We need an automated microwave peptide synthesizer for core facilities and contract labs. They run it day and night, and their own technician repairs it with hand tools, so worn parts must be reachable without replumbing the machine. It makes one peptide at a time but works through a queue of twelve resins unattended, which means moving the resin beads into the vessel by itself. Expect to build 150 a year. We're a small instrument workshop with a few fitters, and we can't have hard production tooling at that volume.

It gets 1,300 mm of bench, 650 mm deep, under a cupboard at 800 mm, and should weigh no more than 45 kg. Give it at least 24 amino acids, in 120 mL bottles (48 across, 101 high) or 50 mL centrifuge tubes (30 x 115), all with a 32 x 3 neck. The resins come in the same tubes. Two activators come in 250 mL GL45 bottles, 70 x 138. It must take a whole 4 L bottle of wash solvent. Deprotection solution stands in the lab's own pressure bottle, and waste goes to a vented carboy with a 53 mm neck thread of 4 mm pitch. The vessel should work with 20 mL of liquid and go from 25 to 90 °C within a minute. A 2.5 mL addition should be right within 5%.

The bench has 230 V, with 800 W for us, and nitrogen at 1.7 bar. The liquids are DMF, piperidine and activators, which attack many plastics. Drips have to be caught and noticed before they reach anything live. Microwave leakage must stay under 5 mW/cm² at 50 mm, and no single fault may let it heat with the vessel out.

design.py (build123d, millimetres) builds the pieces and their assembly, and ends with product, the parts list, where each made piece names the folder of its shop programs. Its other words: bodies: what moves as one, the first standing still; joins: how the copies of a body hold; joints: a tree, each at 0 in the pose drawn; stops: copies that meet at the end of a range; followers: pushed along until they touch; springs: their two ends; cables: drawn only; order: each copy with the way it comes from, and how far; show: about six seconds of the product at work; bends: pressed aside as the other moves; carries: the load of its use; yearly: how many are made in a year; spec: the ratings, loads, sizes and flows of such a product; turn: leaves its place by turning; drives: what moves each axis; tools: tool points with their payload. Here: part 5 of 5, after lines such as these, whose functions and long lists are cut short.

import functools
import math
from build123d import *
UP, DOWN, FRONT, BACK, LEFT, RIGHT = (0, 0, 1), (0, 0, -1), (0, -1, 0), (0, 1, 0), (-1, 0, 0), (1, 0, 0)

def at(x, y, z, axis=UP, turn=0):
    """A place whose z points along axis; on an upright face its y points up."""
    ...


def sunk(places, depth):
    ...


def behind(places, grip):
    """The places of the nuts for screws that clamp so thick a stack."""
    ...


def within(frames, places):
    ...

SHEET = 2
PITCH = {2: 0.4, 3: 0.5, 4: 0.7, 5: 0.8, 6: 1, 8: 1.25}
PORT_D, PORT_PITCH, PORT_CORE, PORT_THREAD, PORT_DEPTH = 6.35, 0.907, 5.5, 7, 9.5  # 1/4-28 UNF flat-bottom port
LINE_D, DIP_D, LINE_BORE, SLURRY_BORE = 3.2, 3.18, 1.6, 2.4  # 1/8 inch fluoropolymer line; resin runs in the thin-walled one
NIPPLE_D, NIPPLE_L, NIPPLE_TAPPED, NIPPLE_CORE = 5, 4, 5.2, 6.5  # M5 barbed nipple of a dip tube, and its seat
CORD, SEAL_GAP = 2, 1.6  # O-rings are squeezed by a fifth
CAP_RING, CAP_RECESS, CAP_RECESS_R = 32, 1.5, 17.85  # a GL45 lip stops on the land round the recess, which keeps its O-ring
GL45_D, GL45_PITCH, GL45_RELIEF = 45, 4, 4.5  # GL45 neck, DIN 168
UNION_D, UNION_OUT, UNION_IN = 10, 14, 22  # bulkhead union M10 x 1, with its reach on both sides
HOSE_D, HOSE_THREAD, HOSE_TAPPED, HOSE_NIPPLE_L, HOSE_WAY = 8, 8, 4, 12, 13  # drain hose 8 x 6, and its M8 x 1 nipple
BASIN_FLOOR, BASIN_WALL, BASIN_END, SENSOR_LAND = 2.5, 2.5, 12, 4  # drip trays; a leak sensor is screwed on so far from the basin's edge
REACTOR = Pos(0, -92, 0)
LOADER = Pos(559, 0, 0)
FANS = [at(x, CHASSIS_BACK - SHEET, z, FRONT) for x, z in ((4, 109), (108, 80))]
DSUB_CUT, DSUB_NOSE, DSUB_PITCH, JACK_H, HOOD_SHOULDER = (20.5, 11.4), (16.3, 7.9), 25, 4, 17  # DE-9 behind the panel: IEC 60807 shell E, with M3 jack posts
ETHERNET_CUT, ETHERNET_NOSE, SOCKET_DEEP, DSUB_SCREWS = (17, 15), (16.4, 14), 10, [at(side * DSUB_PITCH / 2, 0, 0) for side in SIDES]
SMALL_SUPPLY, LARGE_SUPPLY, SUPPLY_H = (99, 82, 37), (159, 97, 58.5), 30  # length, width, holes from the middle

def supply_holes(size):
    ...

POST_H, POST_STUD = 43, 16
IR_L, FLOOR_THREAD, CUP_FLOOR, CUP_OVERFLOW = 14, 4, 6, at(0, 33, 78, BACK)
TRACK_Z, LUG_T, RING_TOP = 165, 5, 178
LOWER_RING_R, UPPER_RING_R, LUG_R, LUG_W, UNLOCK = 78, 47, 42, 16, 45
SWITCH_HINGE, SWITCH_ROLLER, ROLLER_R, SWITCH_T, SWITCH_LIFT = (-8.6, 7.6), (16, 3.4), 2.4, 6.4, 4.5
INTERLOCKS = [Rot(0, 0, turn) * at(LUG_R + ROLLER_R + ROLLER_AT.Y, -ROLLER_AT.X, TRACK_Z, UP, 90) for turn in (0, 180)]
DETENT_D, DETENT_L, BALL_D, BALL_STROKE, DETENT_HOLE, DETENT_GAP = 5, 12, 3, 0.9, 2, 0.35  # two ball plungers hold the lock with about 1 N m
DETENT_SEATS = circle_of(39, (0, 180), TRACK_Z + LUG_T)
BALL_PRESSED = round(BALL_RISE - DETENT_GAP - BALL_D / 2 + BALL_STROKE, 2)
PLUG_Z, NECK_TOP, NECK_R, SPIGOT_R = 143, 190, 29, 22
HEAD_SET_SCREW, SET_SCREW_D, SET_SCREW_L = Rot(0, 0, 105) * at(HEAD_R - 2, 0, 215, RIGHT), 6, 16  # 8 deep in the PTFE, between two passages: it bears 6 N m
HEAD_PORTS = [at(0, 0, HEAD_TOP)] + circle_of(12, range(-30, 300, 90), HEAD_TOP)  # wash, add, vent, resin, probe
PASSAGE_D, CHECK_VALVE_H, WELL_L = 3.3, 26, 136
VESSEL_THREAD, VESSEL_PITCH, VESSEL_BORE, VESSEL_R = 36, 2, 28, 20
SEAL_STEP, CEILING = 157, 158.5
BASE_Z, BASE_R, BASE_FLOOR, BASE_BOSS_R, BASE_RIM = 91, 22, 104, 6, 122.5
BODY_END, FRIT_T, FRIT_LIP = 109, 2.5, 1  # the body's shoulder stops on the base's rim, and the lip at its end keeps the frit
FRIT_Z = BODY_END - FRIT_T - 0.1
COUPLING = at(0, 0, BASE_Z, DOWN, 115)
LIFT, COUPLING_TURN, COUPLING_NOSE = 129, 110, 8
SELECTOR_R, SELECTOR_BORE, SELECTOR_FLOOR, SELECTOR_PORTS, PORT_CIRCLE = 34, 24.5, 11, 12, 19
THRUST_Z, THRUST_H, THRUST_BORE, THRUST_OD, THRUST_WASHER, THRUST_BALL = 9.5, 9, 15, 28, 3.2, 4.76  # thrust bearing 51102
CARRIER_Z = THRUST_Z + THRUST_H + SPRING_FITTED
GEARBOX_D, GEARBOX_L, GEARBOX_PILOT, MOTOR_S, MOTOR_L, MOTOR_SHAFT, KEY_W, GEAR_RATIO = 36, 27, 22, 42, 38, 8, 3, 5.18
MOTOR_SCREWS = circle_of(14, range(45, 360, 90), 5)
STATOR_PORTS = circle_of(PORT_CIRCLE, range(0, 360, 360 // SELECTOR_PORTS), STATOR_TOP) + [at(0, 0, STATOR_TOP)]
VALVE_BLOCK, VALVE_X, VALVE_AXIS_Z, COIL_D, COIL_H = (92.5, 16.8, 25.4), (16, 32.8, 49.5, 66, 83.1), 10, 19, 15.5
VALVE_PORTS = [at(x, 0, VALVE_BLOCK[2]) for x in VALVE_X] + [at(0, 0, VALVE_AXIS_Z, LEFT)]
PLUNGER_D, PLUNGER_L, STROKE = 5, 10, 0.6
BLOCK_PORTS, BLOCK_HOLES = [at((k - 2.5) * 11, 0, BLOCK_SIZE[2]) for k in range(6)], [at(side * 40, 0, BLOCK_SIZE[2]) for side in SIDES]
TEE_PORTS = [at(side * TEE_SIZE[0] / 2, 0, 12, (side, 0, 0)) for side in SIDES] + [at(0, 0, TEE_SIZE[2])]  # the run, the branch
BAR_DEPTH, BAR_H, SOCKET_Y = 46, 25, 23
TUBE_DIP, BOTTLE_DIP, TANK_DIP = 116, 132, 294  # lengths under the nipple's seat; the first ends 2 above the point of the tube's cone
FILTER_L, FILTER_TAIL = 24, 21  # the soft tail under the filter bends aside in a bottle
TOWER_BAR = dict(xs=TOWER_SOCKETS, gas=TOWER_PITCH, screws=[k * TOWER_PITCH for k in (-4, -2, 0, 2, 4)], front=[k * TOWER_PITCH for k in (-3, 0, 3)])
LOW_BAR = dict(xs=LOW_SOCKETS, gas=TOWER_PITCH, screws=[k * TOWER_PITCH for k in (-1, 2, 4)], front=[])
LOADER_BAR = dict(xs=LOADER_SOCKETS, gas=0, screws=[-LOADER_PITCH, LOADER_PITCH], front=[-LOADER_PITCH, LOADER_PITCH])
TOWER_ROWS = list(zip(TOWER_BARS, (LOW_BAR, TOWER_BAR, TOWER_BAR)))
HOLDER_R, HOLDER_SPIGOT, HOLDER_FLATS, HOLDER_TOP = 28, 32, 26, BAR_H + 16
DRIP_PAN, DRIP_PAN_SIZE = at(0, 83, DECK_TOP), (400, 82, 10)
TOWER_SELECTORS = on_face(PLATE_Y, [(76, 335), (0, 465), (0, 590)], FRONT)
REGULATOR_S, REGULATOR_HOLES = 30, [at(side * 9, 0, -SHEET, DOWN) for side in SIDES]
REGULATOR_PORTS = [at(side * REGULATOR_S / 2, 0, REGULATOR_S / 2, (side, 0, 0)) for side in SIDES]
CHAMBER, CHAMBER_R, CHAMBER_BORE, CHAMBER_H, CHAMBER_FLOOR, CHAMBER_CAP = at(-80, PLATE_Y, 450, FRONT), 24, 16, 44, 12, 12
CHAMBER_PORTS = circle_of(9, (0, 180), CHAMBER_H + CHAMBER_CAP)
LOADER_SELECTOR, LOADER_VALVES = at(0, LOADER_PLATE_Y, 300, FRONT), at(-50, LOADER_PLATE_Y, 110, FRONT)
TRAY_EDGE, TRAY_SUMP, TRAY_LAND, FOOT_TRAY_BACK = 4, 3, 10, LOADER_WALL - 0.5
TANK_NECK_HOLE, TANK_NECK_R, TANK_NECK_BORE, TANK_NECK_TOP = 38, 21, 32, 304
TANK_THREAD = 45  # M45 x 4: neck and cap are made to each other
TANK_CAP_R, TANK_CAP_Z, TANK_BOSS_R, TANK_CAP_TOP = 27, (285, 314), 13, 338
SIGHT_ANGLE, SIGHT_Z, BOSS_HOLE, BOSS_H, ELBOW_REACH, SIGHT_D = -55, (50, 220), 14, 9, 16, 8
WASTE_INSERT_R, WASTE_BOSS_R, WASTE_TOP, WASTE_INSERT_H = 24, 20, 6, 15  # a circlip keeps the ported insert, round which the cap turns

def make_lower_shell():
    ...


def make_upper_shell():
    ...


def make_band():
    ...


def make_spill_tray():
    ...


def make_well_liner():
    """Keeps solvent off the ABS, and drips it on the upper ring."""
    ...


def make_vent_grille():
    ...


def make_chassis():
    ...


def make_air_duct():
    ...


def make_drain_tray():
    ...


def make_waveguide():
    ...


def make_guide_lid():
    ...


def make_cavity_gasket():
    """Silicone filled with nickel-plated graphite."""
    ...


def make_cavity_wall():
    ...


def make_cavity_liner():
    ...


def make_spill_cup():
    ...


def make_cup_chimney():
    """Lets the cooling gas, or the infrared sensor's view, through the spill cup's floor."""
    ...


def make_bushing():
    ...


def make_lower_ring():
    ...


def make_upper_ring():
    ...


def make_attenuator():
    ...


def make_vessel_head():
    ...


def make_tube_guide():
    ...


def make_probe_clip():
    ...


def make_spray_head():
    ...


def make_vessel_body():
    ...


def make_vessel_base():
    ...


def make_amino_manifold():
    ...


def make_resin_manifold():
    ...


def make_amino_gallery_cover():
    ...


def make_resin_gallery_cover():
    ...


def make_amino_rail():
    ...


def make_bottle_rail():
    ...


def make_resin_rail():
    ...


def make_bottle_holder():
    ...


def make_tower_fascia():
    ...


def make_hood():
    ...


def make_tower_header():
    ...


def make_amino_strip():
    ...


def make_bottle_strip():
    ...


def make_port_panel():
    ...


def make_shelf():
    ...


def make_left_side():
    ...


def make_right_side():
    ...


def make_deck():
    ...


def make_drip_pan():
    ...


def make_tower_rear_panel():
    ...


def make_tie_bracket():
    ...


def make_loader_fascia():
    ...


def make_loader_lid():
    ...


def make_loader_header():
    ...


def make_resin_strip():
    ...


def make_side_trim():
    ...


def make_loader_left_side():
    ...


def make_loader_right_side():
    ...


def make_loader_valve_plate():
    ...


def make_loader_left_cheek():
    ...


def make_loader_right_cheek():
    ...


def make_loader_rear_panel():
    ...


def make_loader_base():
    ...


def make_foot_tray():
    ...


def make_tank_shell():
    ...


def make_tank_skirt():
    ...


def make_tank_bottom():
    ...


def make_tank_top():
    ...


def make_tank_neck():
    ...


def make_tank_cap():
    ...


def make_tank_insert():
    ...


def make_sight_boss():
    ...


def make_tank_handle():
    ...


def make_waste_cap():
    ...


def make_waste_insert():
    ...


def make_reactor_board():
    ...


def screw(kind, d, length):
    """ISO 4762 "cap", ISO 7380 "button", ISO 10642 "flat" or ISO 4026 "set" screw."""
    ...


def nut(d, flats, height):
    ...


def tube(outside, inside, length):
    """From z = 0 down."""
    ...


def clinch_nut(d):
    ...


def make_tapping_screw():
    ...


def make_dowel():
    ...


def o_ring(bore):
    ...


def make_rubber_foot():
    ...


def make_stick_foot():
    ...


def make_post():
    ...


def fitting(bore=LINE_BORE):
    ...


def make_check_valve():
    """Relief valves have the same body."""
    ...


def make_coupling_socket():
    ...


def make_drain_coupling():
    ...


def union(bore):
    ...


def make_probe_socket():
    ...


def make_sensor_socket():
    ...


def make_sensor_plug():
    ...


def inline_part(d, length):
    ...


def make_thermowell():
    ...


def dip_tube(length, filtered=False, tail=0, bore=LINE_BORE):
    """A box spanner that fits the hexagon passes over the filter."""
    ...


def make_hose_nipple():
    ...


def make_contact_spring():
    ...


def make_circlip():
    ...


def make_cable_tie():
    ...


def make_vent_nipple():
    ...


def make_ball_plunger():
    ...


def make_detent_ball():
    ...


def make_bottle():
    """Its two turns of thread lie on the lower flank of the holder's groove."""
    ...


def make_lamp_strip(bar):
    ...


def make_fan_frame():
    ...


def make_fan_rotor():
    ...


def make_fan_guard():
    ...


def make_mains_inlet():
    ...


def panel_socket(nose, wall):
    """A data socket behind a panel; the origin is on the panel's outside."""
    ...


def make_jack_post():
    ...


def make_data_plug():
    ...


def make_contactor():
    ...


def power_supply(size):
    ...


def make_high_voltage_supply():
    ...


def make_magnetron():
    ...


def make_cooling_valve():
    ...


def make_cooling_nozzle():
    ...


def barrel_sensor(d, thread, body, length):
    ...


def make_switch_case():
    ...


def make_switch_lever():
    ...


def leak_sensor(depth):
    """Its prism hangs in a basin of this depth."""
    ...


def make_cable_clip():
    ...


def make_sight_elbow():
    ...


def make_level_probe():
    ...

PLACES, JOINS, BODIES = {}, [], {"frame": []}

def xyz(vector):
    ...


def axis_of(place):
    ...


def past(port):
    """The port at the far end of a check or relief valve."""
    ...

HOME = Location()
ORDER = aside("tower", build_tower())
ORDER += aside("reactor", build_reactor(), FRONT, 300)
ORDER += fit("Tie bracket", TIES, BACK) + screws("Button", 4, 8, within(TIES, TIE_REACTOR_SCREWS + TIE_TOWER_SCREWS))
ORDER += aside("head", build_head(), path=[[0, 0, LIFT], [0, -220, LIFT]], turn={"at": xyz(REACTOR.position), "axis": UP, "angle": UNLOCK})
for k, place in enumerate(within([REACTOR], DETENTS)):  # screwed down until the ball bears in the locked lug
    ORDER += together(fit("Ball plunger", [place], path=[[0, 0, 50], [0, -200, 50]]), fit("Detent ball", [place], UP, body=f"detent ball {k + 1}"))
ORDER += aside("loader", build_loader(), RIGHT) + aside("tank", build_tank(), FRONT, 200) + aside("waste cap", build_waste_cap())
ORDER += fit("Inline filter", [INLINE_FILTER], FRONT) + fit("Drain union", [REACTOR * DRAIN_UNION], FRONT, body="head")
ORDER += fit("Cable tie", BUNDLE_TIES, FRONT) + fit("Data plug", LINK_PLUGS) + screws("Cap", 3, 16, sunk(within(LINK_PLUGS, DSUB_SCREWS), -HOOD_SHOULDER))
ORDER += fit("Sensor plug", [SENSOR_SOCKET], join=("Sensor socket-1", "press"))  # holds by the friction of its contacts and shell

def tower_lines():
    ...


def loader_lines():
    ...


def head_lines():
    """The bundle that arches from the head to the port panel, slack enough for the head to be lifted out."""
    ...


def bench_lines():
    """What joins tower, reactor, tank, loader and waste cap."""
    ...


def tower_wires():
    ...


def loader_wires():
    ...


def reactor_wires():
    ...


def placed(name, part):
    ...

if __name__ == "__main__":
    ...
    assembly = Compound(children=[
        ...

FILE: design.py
        *placed("Short lamp strip", make_lamp_strip(LOW_BAR)),  # Short lamp strip
        *placed("Tapping screw", make_tapping_screw()),  # Tapping screw
        *placed("Bottle rail", make_bottle_rail()),  # Bottle rail
        *placed("Button screw M4x10", screw("button", 4, 10)),  # Button screw M4x10
        *placed("Bottle holder", make_bottle_holder()),  # Bottle holder
        *placed("Holder nut", nut(HOLDER_SPIGOT, 38, 5)),  # Holder nut
        *placed("Amino manifold", make_amino_manifold()),  # Amino manifold
        *placed("Amino gallery cover", make_amino_gallery_cover()),  # Amino gallery cover
        *placed("Amino lamp strip", make_lamp_strip(TOWER_BAR)),  # Amino lamp strip
        *placed("Amino rail", make_amino_rail()),  # Amino rail
        *placed("Left side", make_left_side()),  # Left side
        *placed("Clinch nut M4", clinch_nut(4)),  # Clinch nut M4
        *placed("Union", union(LINE_BORE)),  # Union
        *placed("Wide union", union(SLURRY_BORE)),  # Wide union
        *placed("Nut M10x1", nut(UNION_D, 16, 5)),  # Nut M10x1
        *placed("Stick-on foot", make_stick_foot()),  # Stick-on foot
        *placed("Sensor socket", make_sensor_socket()),  # Sensor socket
        *placed("Right side", make_right_side()),  # Right side
        *placed("Deck", make_deck()),  # Deck
        *placed("Drip pan", make_drip_pan()),  # Drip pan
        *placed("Shelf", make_shelf()),  # Shelf
        *placed("Button screw M4x12", screw("button", 4, 12)),  # Button screw M4x12
        *placed("Tower fascia", make_tower_fascia()),  # Tower fascia
        *placed("Flat screw M3x10", screw("flat", 3, 10)),  # Flat screw M3x10
        *placed("Port panel", make_port_panel()),  # Port panel
        *placed("Probe socket", make_probe_socket()),  # Probe socket
        *placed("Flat screw M3x12", screw("flat", 3, 12)),  # Flat screw M3x12
        *placed("Bottle strip", make_bottle_strip()),  # Bottle strip
        *placed("Amino strip", make_amino_strip()),  # Amino strip
        *placed("Tower rear panel", make_tower_rear_panel()),  # Tower rear panel
        *placed("Mains inlet", make_mains_inlet()),  # Mains inlet
        *placed("Flat screw M3x8", screw("flat", 3, 8)),  # Flat screw M3x8
        *placed("Data socket", panel_socket(DSUB_NOSE, 0)),  # Data socket
        *placed("Jack post", make_jack_post()),  # Jack post
        *placed("Ethernet socket", panel_socket(ETHERNET_NOSE, 1.2)),  # Ethernet socket
        *placed("Hood", make_hood()),  # Hood
        *placed("Flat screw M4x8", screw("flat", 4, 8)),  # Flat screw M4x8
        *placed("Tower header", make_tower_header()),  # Tower header
        *placed("Filter dip tube", dip_tube(TUBE_DIP, True, FILTER_TAIL)),  # Filter dip tube
        *placed("Bottle dip tube", dip_tube(BOTTLE_DIP)),  # Bottle dip tube
        *placed("Cap O-ring", o_ring(CAP_RING)),  # Cap O-ring
        *placed("Bottle", make_bottle()),  # Bottle
        *placed("Chassis", make_chassis()),  # Chassis
        *placed("Fan frame", make_fan_frame()),  # Fan frame
        *placed("Fan rotor", make_fan_rotor()),  # Fan rotor

        *placed("Fan guard", make_fan_guard()),  # Fan guard
        *placed("Air duct", make_air_duct()),  # Air duct
        *placed("Button screw M4x40", screw("button", 4, 40)),  # Button screw M4x40
        *placed("Reactor board", make_reactor_board()),  # Reactor board
        *placed("Reactor supply", power_supply(SMALL_SUPPLY)),  # Reactor supply
        *placed("High-voltage supply", make_high_voltage_supply()),  # High-voltage supply
        *placed("Cooling valve", make_cooling_valve()),  # Cooling valve
        *placed("Contactor", make_contactor()),  # Contactor
        *placed("Drain tray", make_drain_tray()),  # Drain tray
        *placed("Hose nipple", make_hose_nipple()),  # Hose nipple
        *placed("Waveguide", make_waveguide()),  # Waveguide
        *placed("Locating pin", make_dowel()),  # Locating pin
        *placed("Cavity wall", make_cavity_wall()),  # Cavity wall
        *placed("Cavity gasket", make_cavity_gasket()),  # Cavity gasket
        *placed("Cavity liner", make_cavity_liner()),  # Cavity liner
        *placed("Guide lid", make_guide_lid()),  # Guide lid
        *placed("Cap screw M4x16", screw("cap", 4, 16)),  # Cap screw M4x16
        *placed("Bushing", make_bushing()),  # Bushing
        *placed("Contact spring", make_contact_spring()),  # Contact spring
        *placed("Lower ring", make_lower_ring()),  # Lower ring
        *placed("Upper ring", make_upper_ring()),  # Upper ring
        *placed("Flat screw M4x25", screw("flat", 4, 25)),  # Flat screw M4x25
        *placed("Interlock switch", make_switch_case()),  # Interlock switch
        *placed("Interlock lever", make_switch_lever()),  # Interlock lever
        *placed("Cap screw M2x10", screw("cap", 2, 10)),  # Cap screw M2x10
        *placed("Magnetron", make_magnetron()),  # Magnetron
        *placed("Infrared sensor", barrel_sensor(12, FLOOR_THREAD, 16, IR_L)),  # Infrared sensor
        *placed("Cooling nozzle", make_cooling_nozzle()),  # Cooling nozzle
        *placed("Post", make_post()),  # Post
        *placed("Lower shell", make_lower_shell()),  # Lower shell
        *placed("Vent grille", make_vent_grille()),  # Vent grille
        *placed("Cable clip", make_cable_clip()),  # Cable clip
        *placed("Rubber foot", make_rubber_foot()),  # Rubber foot
        *placed("Upper shell", make_upper_shell()),  # Upper shell
        *placed("Flat screw M4x10", screw("flat", 4, 10)),  # Flat screw M4x10
        *placed("Band", make_band()),  # Band
        *placed("Spill tray", make_spill_tray()),  # Spill tray
        *placed("Well liner", make_well_liner()),  # Well liner
        *placed("Spill cup", make_spill_cup()),  # Spill cup
        *placed("Cup chimney", make_cup_chimney()),  # Cup chimney
        *placed("Tie bracket", make_tie_bracket()),  # Tie bracket
        *placed("Attenuator", make_attenuator()),  # Attenuator
        *placed("Vessel head", make_vessel_head()),  # Vessel head
        *placed("Head screw, thread lock", screw("set", SET_SCREW_D, SET_SCREW_L)),  # Head screw, thread lock
        *placed("Spray head", make_spray_head()),  # Spray head
        *placed("Tube guide", make_tube_guide()),  # Tube guide
        *placed("Cap screw M3x10", screw("cap", 3, 10)),  # Cap screw M3x10
        *placed("Probe clip", make_probe_clip()),  # Probe clip
        *placed("Cap screw M3x12", screw("cap", 3, 12)),  # Cap screw M3x12
        *placed("Check valve", make_check_valve()),  # Check valve
        *placed("Black fitting", fitting()),  # Black fitting
        *placed("Through fitting", fitting(DIP_D)),  # Through fitting
        *placed("Vessel dip tube", tube(DIP_D, SLURRY_BORE, WELL_L)),  # Vessel dip tube
        *placed("Thermowell", make_thermowell()),  # Thermowell
        *placed("Vessel O-ring", o_ring(VESSEL_BORE)),  # Vessel O-ring
        *placed("Vessel base", make_vessel_base()),  # Vessel base
        *placed("Frit", tube(VESSEL_BORE, 0, FRIT_T)),  # Frit
        *placed("Vessel body", make_vessel_body()),  # Vessel body
        *placed("Coupling socket", make_coupling_socket()),  # Coupling socket
        *placed("Drain coupling", make_drain_coupling()),  # Drain coupling
        *placed("Ball plunger", make_ball_plunger()),  # Ball plunger
        *placed("Detent ball", make_detent_ball()),  # Detent ball
        *placed("Loader valve plate", make_loader_valve_plate()),  # Loader valve plate
        *placed("Loader left cheek", make_loader_left_cheek()),  # Loader left cheek
        *placed("Loader right cheek", make_loader_right_cheek()),  # Loader right cheek
        *placed("Resin manifold", make_resin_manifold()),  # Resin manifold
        *placed("Resin gallery cover", make_resin_gallery_cover()),  # Resin gallery cover
        *placed("Resin lamp strip", make_lamp_strip(LOADER_BAR)),  # Resin lamp strip
        *placed("Resin rail", make_resin_rail()),  # Resin rail
        *placed("Loader left side", make_loader_left_side()),  # Loader left side
        *placed("Loader right side", make_loader_right_side()),  # Loader right side
        *placed("Loader base", make_loader_base()),  # Loader base
        *placed("Button screw M4x6", screw("button", 4, 6)),  # Button screw M4x6
        *placed("Loader fascia", make_loader_fascia()),  # Loader fascia
        *placed("Button screw M4x5", screw("button", 4, 5)),  # Button screw M4x5
        *placed("Leak sensor", leak_sensor(DRIP_PAN_SIZE[2] - BASIN_FLOOR)),  # Leak sensor
        *placed("Tray sensor", leak_sensor(TRAY_SUMP)),  # Tray sensor
        *placed("Resin strip", make_resin_strip()),  # Resin strip
        *placed("Loader rear panel", make_loader_rear_panel()),  # Loader rear panel
        *placed("Loader lid", make_loader_lid()),  # Loader lid
        *placed("Loader header", make_loader_header()),  # Loader header
        *placed("Side trim", make_side_trim()),  # Side trim
        *placed("Resin dip tube", dip_tube(TUBE_DIP, bore=SLURRY_BORE)),  # Resin dip tube
        *placed("Foot tray", make_foot_tray()),  # Foot tray
        *placed("Tank shell", make_tank_shell()),  # Tank shell
        *placed("Sight boss", make_sight_boss()),  # Sight boss
        *placed("Tank bottom", make_tank_bottom()),  # Tank bottom
        *placed("Tank skirt", make_tank_skirt()),  # Tank skirt
        *placed("Tank top", make_tank_top()),  # Tank top
        *placed("Tank neck", make_tank_neck()),  # Tank neck
        *placed("Tank handle", make_tank_handle()),  # Tank handle
        *placed("Sight elbow", make_sight_elbow()),  # Sight elbow
        *placed("Sight tube", tube(SIGHT_D, 5, SIGHT_Z[1] - SIGHT_Z[0] - 20)),  # Sight tube
        *placed("Tank cap", make_tank_cap()),  # Tank cap
        *placed("Tank insert", make_tank_insert()),  # Tank insert
        *placed("Tank dip tube", dip_tube(TANK_DIP, True)),  # Tank dip tube
        *placed("Waste cap", make_waste_cap()),  # Waste cap
        *placed("Waste insert", make_waste_insert()),  # Waste insert
        *placed("Circlip", make_circlip()),  # Circlip
        *placed("Level probe", make_level_probe()),  # Level probe
        *placed("Vent nipple", make_vent_nipple()),  # Vent nipple
        *placed("Inline filter", inline_part(10, 40)),  # Inline filter
        *placed("Drain union", inline_part(9, 36)),  # Drain union
        *placed("Cable tie", make_cable_tie()),  # Cable tie
        *placed("Data plug", make_data_plug()),  # Data plug
        *placed("Cap screw M3x16", screw("cap", 3, 16)),  # Cap screw M3x16
        *placed("Sensor plug", make_sensor_plug()),  # Sensor plug
    ])


# ======== The product
def thread(male, d, pitch, start, end, place=HOME):
    """A thread along a place's z."""
    return {"male": male, "d": d, "pitch": pitch, "from": xyz((place * Pos(0, 0, start)).position), "to": xyz((place * Pos(0, 0, end)).position)}


def tapped_at(places, d, depth):
    return [thread(False, d, PITCH[d], 0, -depth, place) for place in places]


def ports_at(places):
    return [thread(False, PORT_D, PORT_PITCH, 0, -PORT_THREAD, place) for place in places]


def made(material, finish, *names, **more):
    return {name: {"folder": name.lower().replace(" ", "_"), "material": material, "finish": finish, **more} for name in names}


def bought(name, material, finish, grams, **more):
    return {"bought": name, "material": material, "finish": finish, "grams": grams, **more}


def standard_screws():
    kinds = {"Cap": "ISO4762", "Button": "ISO7380", "Flat": "ISO10642"}
    return {name: {"bought": f"{kinds[name.split()[0]]} {name.split()[-1]}", "finish": "stainless steel"} for name in PLACES if " screw M" in name}


GREY, SLATE, WHITE, BLUE = "#b9bab8", "#8d8c94", "#e8e8e6", "#1f2a5e"
ALLOY, SHEET_ALLOY, STAINLESS, NATURAL = "aluminium 6061-T6", "aluminium 5052-H32", "stainless steel 304", "#f0efe9 plastic"
TAN, BLACK, TRANSLUCENT = "#c4ad7c plastic", "black plastic", "#dcdcd6 plastic"
PORT_STUB = [thread(True, PORT_D, PORT_PITCH, 2, 1 - PORT_THREAD)]
INLINE_ENDS = PORT_STUB + ports_at([past(HOME)])
NIPPLE_STUB = [thread(True, NIPPLE_D, PITCH[NIPPLE_D], 0, -NIPPLE_L)]
PANEL_STUB = [thread(True, UNION_D, 1, 0, -14)]
GEAR_MOTOR = f"stepper motor NEMA 17 with {GEAR_RATIO}:1 planetary gearbox, 1.6 N m, 1.2 A, keyed 8 mm shaft"
THRUST_BEARING = "axial ball bearing 51102, bore 15, outside 28, height 9"
VALVES = "five-valve PTFE solenoid manifold, normally closed, 24 V 1.5 W each, 2.1 bar, 1/4-28 ports"
BALL_PLUNGER = "ball plunger M5 x 12, slot, steel, 6 to 12 N"
FITTING, DIP_TUBE = "flangeless fitting 1/4-28 with ferrule, for 1/8 inch line", "dip tube 1/8 inch x {} on an M5 barbed nipple with sealing washer"
QUICK_COUPLING = "quarter-turn quick coupling 1/4-28 with elbow, for 1/8 inch line"
FAN, SWITCH = "92 mm axial fan with brushless motor, 24 V 3.6 W, 87 m3/h", "sealed roller-lever microswitch IP67, 20 x 10 x 6.4, 250 V 5 A"

PIECES = {
    **made("ABS V0", SLATE + " paint", "Lower shell"),  # the covers round mains and high-voltage parts are flame-retardant
    **made("ABS V0", WHITE + " paint", "Upper shell"),
    **made("ABS V0", GREY + " paint", "Hood"),
    **made("ABS", GREY + " paint", "Tower fascia", "Loader fascia", "Loader lid"),
    **made("ABS", BLUE + " paint", "Band", "Tower header", "Loader header", "Amino strip", "Bottle strip", "Resin strip", "Side trim"),
    **made("PP", BLUE + " plastic", "Port panel"),
    **made("PP", WHITE + " plastic", "Spill tray", "Well liner", "Foot tray", "Drain tray", "Drip pan", "Tube guide", "Probe clip", "Waste cap", "Waste insert", "Tank insert"),
    **made("PP", GREY + " plastic", "Shelf"),
    **made("PP", NATURAL, "Amino manifold", "Short manifold", "Resin manifold", "Amino gallery cover", "Short gallery cover", "Resin gallery cover"),
    **made("PA12", "#6c6c6c plastic", "Vent grille", "Air duct"),
    **made("PTFE", NATURAL, "Cavity liner", "Spill cup", "Cup chimney", "Rotor seal"),
    **made("silicone", "#55575a rubber", "Cavity gasket"),
    **made("acetal (POM)", BLACK, "Bushing"),
    **made("rubber EPDM", "black rubber", "Socket seal"),
    **made("galvanised steel DX51D", "zinc steel", "Chassis", "Tie bracket"),
    **made("mild steel S235", "black paint", "Loader base"),
    **made("aluminium A356", "aluminium", "Waveguide"),
    **made(ALLOY, "aluminium", "Guide lid", "Lower ring", "Upper ring", "Attenuator", "Selector housing"),
    **made(SHEET_ALLOY, "aluminium", "Cavity wall", "Amino rail", "Bottle rail", "Resin rail", "Deck", "Tower bulkhead", "Tower valve plate", "Left cheek", "Right cheek", "Loader valve plate", "Loader left cheek", "Loader right cheek"),
    **made(SHEET_ALLOY, GREY + " paint", "Left side", "Right side", "Tower rear panel", "Loader left side", "Loader right side", "Loader rear panel"),
    **made("stainless steel 303", "stainless steel", "Rotor carrier"),
    **made("stainless steel 316", "stainless steel", "Selector stator"),
    **made("spring steel", "bright steel", "Selector spring"),
    **made(STAINLESS, "stainless steel", "Tank shell", "Tank skirt", "Tank bottom", "Tank top", "Sight boss", "Tank handle"),
    **made("FR4", "green plastic", "Valve board", "Reactor board"),
    **made(STAINLESS, "stainless steel", "Tank neck", threads=[thread(True, TANK_THREAD, GL45_PITCH, TANK_CAP_Z[0] + 4, TANK_NECK_TOP)]),
    **made("PP", WHITE + " plastic", "Tank cap", threads=[thread(False, TANK_THREAD, GL45_PITCH, TANK_CAP_Z[0], TANK_NECK_TOP - GL45_RELIEF)]),
    **made("PP", NATURAL, "Bottle holder", threads=[thread(True, HOLDER_SPIGOT, 1.5, BAR_H + 2, HOLDER_TOP)]),
    **made("PTFE", NATURAL, "Vessel head", threads=[thread(False, VESSEL_THREAD, VESSEL_PITCH, PLUG_Z, SEAL_STEP - 4), thread(False, 5, PITCH[5], CEILING, CEILING + 7)]),
    **made("PP", TAN, "Spray head", threads=[thread(True, 5, PITCH[5], 0, 6)]),
    **made("PP", TRANSLUCENT, "Vessel body", threads=[thread(True, VESSEL_THREAD, VESSEL_PITCH, PLUG_Z + 3, SEAL_STEP), thread(True, VESSEL_THREAD, VESSEL_PITCH, BASE_RIM - 3, BODY_END)]),
    **made("PP", TRANSLUCENT, "Vessel base", threads=[thread(False, VESSEL_THREAD, VESSEL_PITCH, BASE_RIM, BODY_END + 3.7)]),
    **made(ALLOY, "aluminium", "Dosing chamber", threads=[thread(False, VESSEL_THREAD, VESSEL_PITCH, CHAMBER_H - SEAL_GAP, CHAMBER_H - 10)]),
    **made(ALLOY, "aluminium", "Chamber cap", threads=[thread(True, VESSEL_THREAD, VESSEL_PITCH, CHAMBER_H - SEAL_GAP - 3, CHAMBER_H - 11)]),
    **standard_screws(),
    "Tapping screw": {"bought": "TAPPING 2.9x9.5"},
    "Motor screw, thread lock": {"bought": "ISO4762 M3x10", "finish": "stainless steel"},
    "Head screw, thread lock": {"bought": f"ISO4026 M{SET_SCREW_D}x{SET_SCREW_L}", "finish": "stainless steel"},
    "Nut M4": {"bought": "ISO4032 M4"},
    "Lock nut": {"bought": "ISO10511 M4"},
    "Nut M10x1": {"bought": "ISO4035 M10x1"},
    "Clinch nut M3": {"bought": "CLINCH M3"},
    "Clinch nut M4": {"bought": "CLINCH M4"},
    "Standoff": {"bought": "STANDOFF M3x8"},
    "Stud": {"bought": "STUD M4x10"},
    "Rivet": {"bought": "RIVET 4x4", "material": "aluminium", "finish": "aluminium"},
    "Drive pin": {"bought": "ISO2338 3x8"},
    "Locating pin": {"bought": "ISO2338 3x8"},
    "Stick-on foot": {"bought": "FOOT 12x3"},
    "Vessel O-ring": {"bought": "ORING 28x2", "material": "rubber FFKM"},
    "Neck O-ring": {"bought": "ORING 28x2", "material": "rubber FFKM"},
    "Chamber O-ring": {"bought": "ORING 36x2", "material": "rubber FFKM"},
    "Cap O-ring": {"bought": "ORING 32x2", "material": "rubber FFKM"},
    "Ball plunger": bought(BALL_PLUNGER, "mild steel", "blackened steel", 1.4, threads=[thread(True, DETENT_D, PITCH[DETENT_D], -DETENT_L, 0)]),  # set with thread lock
    "Detent ball": bought(BALL_PLUNGER, "hardened steel", "hardened steel", 0.11),
    "Holder nut": bought("gland lock nut M32 x 1.5", "PA6", NATURAL, 3, threads=[thread(False, HOLDER_SPIGOT, 1.5, 0, 5)]),
    "Rubber foot": bought("screw-on rubber foot 20 x 10, M4", "rubber", "black rubber", 3),
    "Grommet": bought("rubber grommet for an 18 mm hole, 18 x 14, 2 mm panel", "rubber", "black rubber", 1.2),
    "Post": bought("hexagon spacer M4 x 43, male and female", "brass", "nickel", 19, threads=[thread(True, 4, PITCH[4], 0, -POST_STUD), thread(False, 4, PITCH[4], POST_H, POST_H - 12)]),
    "Cable clip": bought("self-adhesive cable clip", "PA6", WHITE + " plastic", 2),
    "Cable tie": bought("cable tie 2.5 x 100, nylon, 80 N", "PA6", BLACK, 0.3, flexible=True),
    "Circlip": bought("shaft circlip DIN 471 40 x 1.75, groove 37.5 x 1.85", "stainless spring steel 301", "stainless steel", 6, flexible=True),
    "Contact spring": bought("canted-coil EMI contact spring, ring 65.4 inside, coil 2.2, wire 0.25, silver-plated", "phosphor bronze", "silver", 1.2, flexible=True),
    "Hose nipple": bought("hose nipple M8 x 1, for 6 mm hose", "PP", NATURAL, 0.6, threads=[thread(True, HOSE_THREAD, 1, 0, -HOSE_TAPPED)]),
    "Jack post": bought("D-sub jack post M3, male and female", "brass", "nickel", 0.7, threads=[thread(True, 3, PITCH[3], 0, -SHEET - 3.5), thread(False, 3, PITCH[3], JACK_H, 0.5)]),
    "Earth tag": bought("crimp ring terminal M4", "copper", "tin", 1),
    "Fitting": bought(FITTING, "PEEK", TAN, 1, threads=PORT_STUB),
    "Through fitting": bought(FITTING, "PEEK", TAN, 1, threads=PORT_STUB),
    "Wide fitting": bought(FITTING + " of 2.4 bore", "PEEK", TAN, 1, threads=PORT_STUB),
    "Black fitting": bought(FITTING + ", black", "PEEK", BLACK, 1, threads=PORT_STUB),
    "Vent nipple": bought("hose nipple 1/4-28, for 6 mm hose", "PP", NATURAL, 0.6, threads=PORT_STUB),
    "Plug": bought("port plug 1/4-28", "PTFE", NATURAL, 1.5, threads=PORT_STUB),
    "Check valve": bought("inline check valve 1/4-28, flow from female to male", "PEEK", TRANSLUCENT, 3, threads=INLINE_ENDS),
    "Gas check valve": bought("inline check valve 1/4-28, flow from male to female", "PEEK", TRANSLUCENT, 3, threads=INLINE_ENDS),
    "Relief valve": bought("inline relief valve 1/4-28, opens at 1.5 bar", "PEEK", TAN, 4, threads=INLINE_ENDS),
    "Low relief valve": bought("inline relief valve 1/4-28, opens at 0.5 bar", "PEEK", TAN, 4, threads=INLINE_ENDS),
    "Coupling socket": bought(QUICK_COUPLING, "PEEK", TAN, 0.6, threads=PORT_STUB),
    "Drain coupling": bought(QUICK_COUPLING, "PEEK", TAN, 1.2),
    "Union": bought("bulkhead union M10 x 1, for 1/8 inch line", "PEEK", "#a8a69c plastic", 4, threads=PANEL_STUB),
    "Wide union": bought("bulkhead union M10 x 1, for 1/8 inch line of 2.4 bore", "PEEK", "#a8a69c plastic", 4, threads=PANEL_STUB),
    "Junction": bought("six-port junction block 1/4-28", "PEEK", TAN, 24, threads=ports_at(BLOCK_PORTS)),
    "Tee": bought("tee block 1/4-28, bore 2.4", "PEEK", TAN, 19, threads=ports_at(TEE_PORTS)),
    "Inline filter": bought("inline overflow filter, for 1/8 inch line", "PEEK", TAN, 4),
    "Drain union": bought("inline union, for 1/8 inch line", "PEEK", TAN, 3),
    "Filter dip tube": bought(DIP_TUBE.format(TUBE_DIP) + ", frit and soft tail", "FEP", TRANSLUCENT, 2, threads=NIPPLE_STUB),
    "Bottle dip tube": bought(DIP_TUBE.format(BOTTLE_DIP), "FEP", TRANSLUCENT, 1.9, threads=NIPPLE_STUB, flexible=True),  # bends aside as the bottle is tilted off
    "Resin dip tube": bought(DIP_TUBE.format(TUBE_DIP) + ", bore 2.4", "FEP", TRANSLUCENT, 1.3, threads=NIPPLE_STUB),
    "Tank dip tube": bought(DIP_TUBE.format(TANK_DIP) + " and inlet frit", "FEP", TRANSLUCENT, 5, threads=NIPPLE_STUB),
    "Vessel dip tube": bought(f"FEP tube 1/8 inch, bore 2.4, cut to {WELL_L}", "FEP", TRANSLUCENT, 1),
    "Sight tube": bought("FEP hose 8 x 5, cut to 150", "FEP", "clear", 10, flexible=True),
    "Sight elbow": bought("swivel compression elbow M10 x 1 with PTFE sealing ring, for 8 mm hose", "stainless steel 316", "stainless steel", 36, threads=[thread(True, UNION_D, 1, 0, -8)]),
    "Thermowell": bought("closed-end PFA thermowell 1/8 inch, with fibre-optic temperature probe", "PFA", TRANSLUCENT, 2),
    "Frit": bought("sintered glass filter disc 28 x 2.5", "glass", "white plastic", 2.3),
    "Bottle": bought("laboratory bottle 250 mL, GL45", "glass", "clear", 215),
    "Regulator": bought("miniature gas regulator 0 to 2 bar, 1/4-28 ports", "aluminium", BLACK, 95, threads=ports_at(REGULATOR_PORTS) + tapped_at(sunk(REGULATOR_HOLES, SHEET), 3, 8)),
    "Valve manifold": bought(VALVES, "PTFE", NATURAL, 230, threads=ports_at(VALVE_PORTS)),
    "Plunger": bought(VALVES, "stainless steel 430", "stainless steel", 1.5),
    "Cooling valve": bought("2/2 solenoid valve 24 V 2 W, push-in ports", "aluminium", BLACK, 70),
    "Cooling nozzle": bought("push-in elbow M5, for 1/8 inch line", "brass", "nickel", 6, threads=[thread(True, 5, PITCH[5], 0, -FLOOR_THREAD)]),
    "Gear motor": bought(GEAR_MOTOR, "steel", "blackened steel", 490, threads=tapped_at(sunk(MOTOR_SCREWS, 5), 3, 7)),
    "Gear motor shaft": bought(GEAR_MOTOR, "steel", "bright steel", 12),
    "Thrust housing washer": bought(THRUST_BEARING, "bearing steel 100Cr6", "ground steel", 15),
    "Thrust shaft washer": bought(THRUST_BEARING, "bearing steel 100Cr6", "ground steel", 9.1),
    "Fan frame": bought(FAN, "PBT-GF30", BLACK, 50),
    "Fan rotor": bought(FAN, "PBT-GF30", BLACK, 34),
    "Fan guard": bought("finger guard for a 92 mm fan", "PA6", BLACK, 14),
    "Magnetron": bought("air-cooled magnetron 2.45 GHz 300 W with thermal cut-out", "steel", "zinc steel", 750),
    "High-voltage supply": bought("magnetron inverter supply 100 to 240 V, 600 W, 4 kV with filament output and enable input", "aluminium", "aluminium", 1500),
    "Contactor": bought("two-pole contactor 250 V 16 A with mirror contact, coil 24 V 2 W with suppressor", "PA6", BLACK, 110),
    "Tower supply": bought("enclosed power supply 24 V 150 W, 6.5 A, 159 x 97 x 30", "steel", "zinc steel", 480, threads=tapped_at(behind(supply_holes(LARGE_SUPPLY), 0), 3, 4)),
    "Reactor supply": bought("enclosed power supply 24 V 50 W, 2.2 A, 99 x 82 x 30", "steel", "zinc steel", 230, threads=tapped_at(behind(supply_holes(SMALL_SUPPLY), 0), 3, 4)),
    "Mains inlet": bought("IEC appliance inlet with switch and fuse, C14, 10 A, screwed", "PA6", BLACK, 30),
    "Controller": bought("Ethernet to RS-485 controller module, 24 V 2 W", "ABS", BLACK, 90),
    "Thermometer": bought("fibre-optic thermometer module, RS-485, 24 V 1 W", "aluminium", "aluminium", 110),
    "Data socket": bought("DE-9 panel socket", "PBT-GF30", "nickel", 8, threads=tapped_at(sunk(DSUB_SCREWS, SHEET), 3, 4)),
    "Ethernet socket": bought("RJ45 panel socket", "PBT-GF30", BLACK, 9, threads=tapped_at(sunk(DSUB_SCREWS, SHEET), 3, 4)),
    "Data plug": bought("DE-9 plug with hood", "PVC", BLACK, 20),
    "Probe socket": bought("fibre-optic bulkhead connector M10 x 1", "PBT-GF30", BLACK, 6, threads=PANEL_STUB),
    "Sensor socket": bought("keyed circular panel socket M10 x 1, 2 poles", "PA6", BLACK, 5, threads=PANEL_STUB),
    "Sensor plug": bought("keyed circular plug, 2 poles", "PA6", BLACK, 9),
    "Interlock switch": bought(SWITCH, "PBT-GF30", BLACK, 1.6),
    "Interlock lever": bought(SWITCH, "stainless steel 304", "stainless steel", 0.3),
    "Position sensor": bought("reflective optical sensor M6, 5 V", "brass", "nickel", 5, threads=[thread(True, 6, PITCH[6], 0, -8.5)]),
    "Infrared sensor": bought("infrared temperature sensor M12 x 1, 5 V", "stainless steel 304", "stainless steel", 18, threads=[thread(True, 12, 1, 0, -FLOOR_THREAD)]),
    "Pressure sensor": bought("pressure sensor 0 to 500 mbar, 1/4-28, 5 V", "stainless steel 316", "stainless steel", 22, threads=PORT_STUB),
    "Main pressure sensor": bought("pressure sensor 0 to 2 bar, 1/4-28, 5 V", "stainless steel 316", "stainless steel", 22, threads=PORT_STUB),
    "Level probe": bought("waste level probe with reed switch, M10 x 1", "PP", "#e6e0c4 plastic", 26, threads=[thread(True, UNION_D, 1, 0, -WASTE_INSERT_H)]),
    "Leak sensor": bought("optical leak sensor with long prism, 5 V", "PFA", BLACK, 5),
    "Tray sensor": bought("optical leak sensor with short prism, 5 V", "PFA", BLACK, 5),
    "Amino lamp strip": bought("addressable LED strip 5 V, 10 lamps at 51 mm", "FR4", "white plastic", 7),
    "Short lamp strip": bought("addressable LED strip 5 V, 7 lamps at 51 mm", "FR4", "white plastic", 5),
    "Resin lamp strip": bought("addressable LED strip 5 V, 4 lamps at 48 mm", "FR4", "white plastic", 3),
}

SELECTORS = TOWER_SELECTORS + [LOADER * LOADER_SELECTOR]
SELECTOR_NAMES = ("low selector", "middle selector", "top selector", "resin selector")
VALVE_COUNT = len(PLACES["Plunger"])
MAIN_BAR = 1.7  # nitrogen supply
FULL_BOTTLE = 1.4  # newtons, with 120 mL
VALVE_NAMES = (
    "low tier", "middle tier", "top tier", "chase", "purge",  # reagents
    "low gas", "low gallery", "middle gallery", "top gallery", "activator gas",  # dosing gas
    "drain", "vent", "gallery vent", "tank vent", "deprotection vent",  # waste
    "wash", "chase solvent", "loader solvent", "backflush", "spare",  # solvent
    "tank gas", "deprotection gas", "bubbles", "resin purge", "cooling gas",  # main gas
    "low resin gas", "middle resin gas", "top resin gas", "spare", "spare",  # loader
)
LIFTED = {"attenuator.turn": UNLOCK, "attenuator.slide": LIFT}


def joint(name, kind, moves, place, on="frame", **more):
    return {"name": name, "type": kind, "on": on, "moves": moves, "at": xyz(place.position), "axis": xyz(axis_of(place)), **more}


def flow(medium, inlet, outlet, **valve):
    """A way from the floor of one port to the floor of another."""
    ends = {word: xyz(place.position) for word, place in zip(("in", "out"), sunk([inlet, outlet], PORT_DEPTH + 1))}
    return {"of": medium, "bar": MAIN_BAR, **ends, "bore": LINE_BORE, **valve}


def dose(selector_name, port, *open_valves):
    return {"move": {selector_name: 360 / SELECTOR_PORTS * port, **{f"valve {k}": STROKE * (name in open_valves) for k, name in enumerate(VALVE_NAMES, 1)}}, "seconds": 0.5}


product = {
    "name": "Automated microwave peptide synthesizer with twelve-position resin loader",
    "yearly": 150,
    "pieces": PIECES,
    "bodies": BODIES,
    "joins": JOINS,
    "joints": [
        # The hand holds the head while it is lifted; the locked turn is held by the two ball plungers
        joint("attenuator", "turn-slide", "head", REACTOR * Pos(0, 0, TRACK_Z), range={"slide": [0, LIFT], "turn": [0, UNLOCK]}, after={"attenuator.turn": UNLOCK}, comes_out=True, holds_by="hand"),
        joint("vessel thread", "screw", "vessel", REACTOR * at(0, 0, PLUG_Z, DOWN), "head", pitch=VESSEL_PITCH, range=[0, 360 * (SEAL_STEP - PLUG_Z) / VESSEL_PITCH], after=LIFTED, comes_out=True),
        joint("drain coupling", "turn-slide", "coupling", REACTOR * COUPLING, "vessel", range={"slide": [0, COUPLING_NOSE + 1], "turn": [0, COUPLING_TURN]}, after=LIFTED, comes_out=True, holds_by=["Drain coupling-1", "Coupling socket-1"]),
        *[joint(name, "hinge", f"selector rotor {k + 1}", place) for k, (name, place) in enumerate(zip(SELECTOR_NAMES, SELECTORS))],
        *[joint(f"valve {k + 1}", "slide", f"plunger {k + 1}", place, range=[0, STROKE]) for k, place in enumerate(PLACES["Plunger"])],
        *[joint(f"fan {k + 1}", "hinge", f"fan rotor {k + 1}", REACTOR * place) for k, place in enumerate(FANS)],
        *[joint(f"interlock {k + 1}", "hinge", f"interlock lever {k + 1}", REACTOR * place * at(*SWITCH_HINGE, 0, DOWN), range=[-8, 2.5]) for k, place in enumerate(INTERLOCKS)],
        *[joint(f"detent {k + 1}", "slide", f"detent ball {k + 1}", REACTOR * place, range=[-BALL_PRESSED, BALL_STROKE - BALL_PRESSED]) for k, place in enumerate(DETENT_SEATS)],
    ],
    "stops": [
        {"joint": "attenuator.turn", "at": 0, "between": ["Attenuator-1", "Upper ring-1"]},
        *[{"joint": f"valve {k + 1}", "at": end, "between": [f"Plunger-{k + 1}", f"Valve manifold-{k // len(VALVE_X) + 1}"]} for k in range(VALVE_COUNT) for end in (0, STROKE)],
    ],
    "followers": [{"joint": f"{name} {k}", "between": [f"{piece}-{k}", "Attenuator-1"], "toward": -1} for name, piece in (("interlock", "Interlock lever"), ("detent", "Detent ball")) for k in (1, 2)],
    "bends": [["Contact spring-1", "Attenuator-1"]],
    "springs": [
        {"copy": f"Selector spring-{k + 1}", "from": [f"selector rotor {k + 1}", xyz((place * Pos(0, 0, THRUST_Z + THRUST_H)).position)], "to": [f"selector rotor {k + 1}", xyz((place * Pos(0, 0, CARRIER_Z)).position)]}
        for k, place in enumerate(SELECTORS)
    ],
    "drives": [
        *[{"joint": name, "by": [f"Gear motor-{k + 1}", f"Gear motor shaft-{k + 1}"], "rated": 1.6, "peak": 1.6, "speed": 180} for k, name in enumerate(SELECTOR_NAMES)],
        *[{"joint": f"valve {k + 1}", "by": [f"Valve manifold-{k // len(VALVE_X) + 1}", f"Plunger-{k + 1}"], "rated": 4, "peak": 4, "speed": 30} for k in range(VALVE_COUNT)],
        *[{"joint": f"fan {k}", "by": [f"Fan frame-{k}", f"Fan rotor-{k}"], "rated": 0.005, "peak": 0.01, "speed": 16800} for k in (1, 2)],
    ],
    "tools": [{"on": "Vessel base-1", "at": xyz((REACTOR * Pos(0, 0, FRIT_Z)).position), "payload_kg": 0.125}],
    "carries": [{"on": [copy], "newtons": round(len(bar["xs"]) * FULL_BOTTLE)} for copy, (_, bar) in zip(("Short manifold-1", "Amino manifold-1", "Amino manifold-2"), TOWER_ROWS)],
    # Fluids
    # Main gas, 1 bar, drives wash solvent from the tank and deprotection from its bottle, both dosed by time, and drains the vessel. Tank and bottle
    #   each have a gas valve, a check valve and a vent valve, which lets them down for a refill.
    # Low gas, 0.35 bar, reaches each tier and the activators by a valve of its own; a tier in use has a tube on every socket. The gas is handed out from
    #   the 20 mL dosing chamber, away from the heat: each 65 mbar that the chamber gives up pushes 1 mL out of a tube, and one count is 0.02 mbar.
    # Resin passes only its selector and a tee, all 2.4 wide; the selector shuts between two ports. Solvent and main gas come in by the tee's check valve:
    #   they wet and stir the resin in its vented tube, and during each drain the gas keeps the vessel's liquid out of the resin line.
    # Relief valves lead to the waste: 1.5 bar on the main gas and on the vessel's vent, 0.5 bar on the low gas.
    # Mains, 100 to 240 V, 10 A: each inlet's fuse and switch lie in the live core, and each earth goes to a stud of its own.
    #   There is no stop button: either mains switch stops the magnetron, the two cut every drive, and the valves then close by their springs.
    # Reactor: inlet -> contactor -> high-voltage supply (600 W) -> 4 kV lead -> magnetron; inlet -> reactor supply (24 V, 2.2 A) -> reactor board "power".
    #   Reactor board: "fan 1" and "fan 2" (0.15 A each) and "valve" (cooling, 0.08 A) on its MOSFETs; "infrared" on its converter; the drain tray's
    #   sensor on "leak"; "bus" and "service" to the rear sockets.
    #   First interlock: "interlock" runs through the left attenuator switch and the magnetron's cut-out to the relay, whose contact on "supply" enables the high voltage.
    #   Second interlock: the tower's 24 V runs from the link socket through the right switch to the contactor's coil (0.08 A). Its mirror contact is read on
    #   "monitor": unless both channels have opened together, the board starts no run.
    # Tower: inlet -> tower supply (24 V, 6.5 A) -> "power" of the three valve boards. The four-core bus carries 24 V and RS-485 on
    #   from board to board, to the controller and thermometer, and through the link cables to the loader (1.5 A) and the reactor.
    #   Upper board: top and middle selector on "motor 1" and "motor 2" (A4988, 1.2 A a phase) with "eye 1" and "eye 2"; dosing gas valves on
    #   "valves 1" (a MOSFET and 63 mA for each coil); dosing pressure on "gauge" (16 bits); waste probe on "level"; top lamps on "lamps" (5 V).
    #   Lower board: main gas and waste valves on "valves 1" and "valves 2"; main pressure on "gauge"; the drip pan's sensor on "level".
    #   Right board: low selector on "motor 1" and "eye 1"; reagent and solvent valves on "valves 1" and "valves 2"; the other lamps on "lamps".
    #   Loader board: resin selector on "motor 1" and "eye 1"; its valves on "valves 1"; the foot tray's sensor on "level"; three lamp strips on "lamps".
    #   Where strips share a socket, each lead brings its strip's data back for the next one.
    "cables": head_lines() + bench_lines() + tower_lines() + loader_lines() + tower_wires() + loader_wires() + reactor_wires(),
    "order": ORDER,
    "show": [
        {"move": {"attenuator.turn": UNLOCK}, "seconds": 0.5},
        {"move": {"attenuator.slide": LIFT}, "seconds": 1},
        {"move": {"attenuator.slide": 0}, "seconds": 1},
        {"move": {"attenuator.turn": 0}, "seconds": 0.5},
        dose("resin selector", 6, "low gas", "middle resin gas", "vent"),
        dose("resin selector", 6.5, "resin purge", "drain"),
        dose("low selector", 9, "deprotection gas", "low tier", "vent"),
        dose("middle selector", 6, "middle gallery", "middle tier", "vent"),  # amino acids
        dose("top selector", 7, "top gallery", "top tier", "vent"),
        dose("low selector", 7, "activator gas", "low tier", "vent"),
        dose("low selector", 10, "bubbles", "vent"),
        {"light": True, "move": {"fan 1": 1440, "fan 2": 1440}, "seconds": 1, "steady": True},  # coupling under microwave heat
        dose("middle selector", 10, "tank gas", "wash", "purge", "resin purge", "drain", "cooling gas"),
    ],
    "spec": {
        "grams": 40500,
        "volts": 230,
        "watts": 800,
        "loads": [{"in": "Tank shell-1", "bar": MAIN_BAR}, {"in": "Dosing chamber-1", "bar": MAIN_BAR}, {"in": "Vessel body-1", "bar": MAIN_BAR}],
        "flows": [
            *[flow("solvent", place * STATOR_PORTS[0], place * STATOR_PORTS[-1], open={name: 0}, shut={name: 180 / SELECTOR_PORTS}) for name, place in zip(SELECTOR_NAMES, SELECTORS)],
            flow("solvent", REACTOR * HEAD_PORTS[1], REACTOR * HEAD_PORTS[2]),
            flow("nitrogen", *within([CHAMBER], CHAMBER_PORTS)),
        ],
    },
}
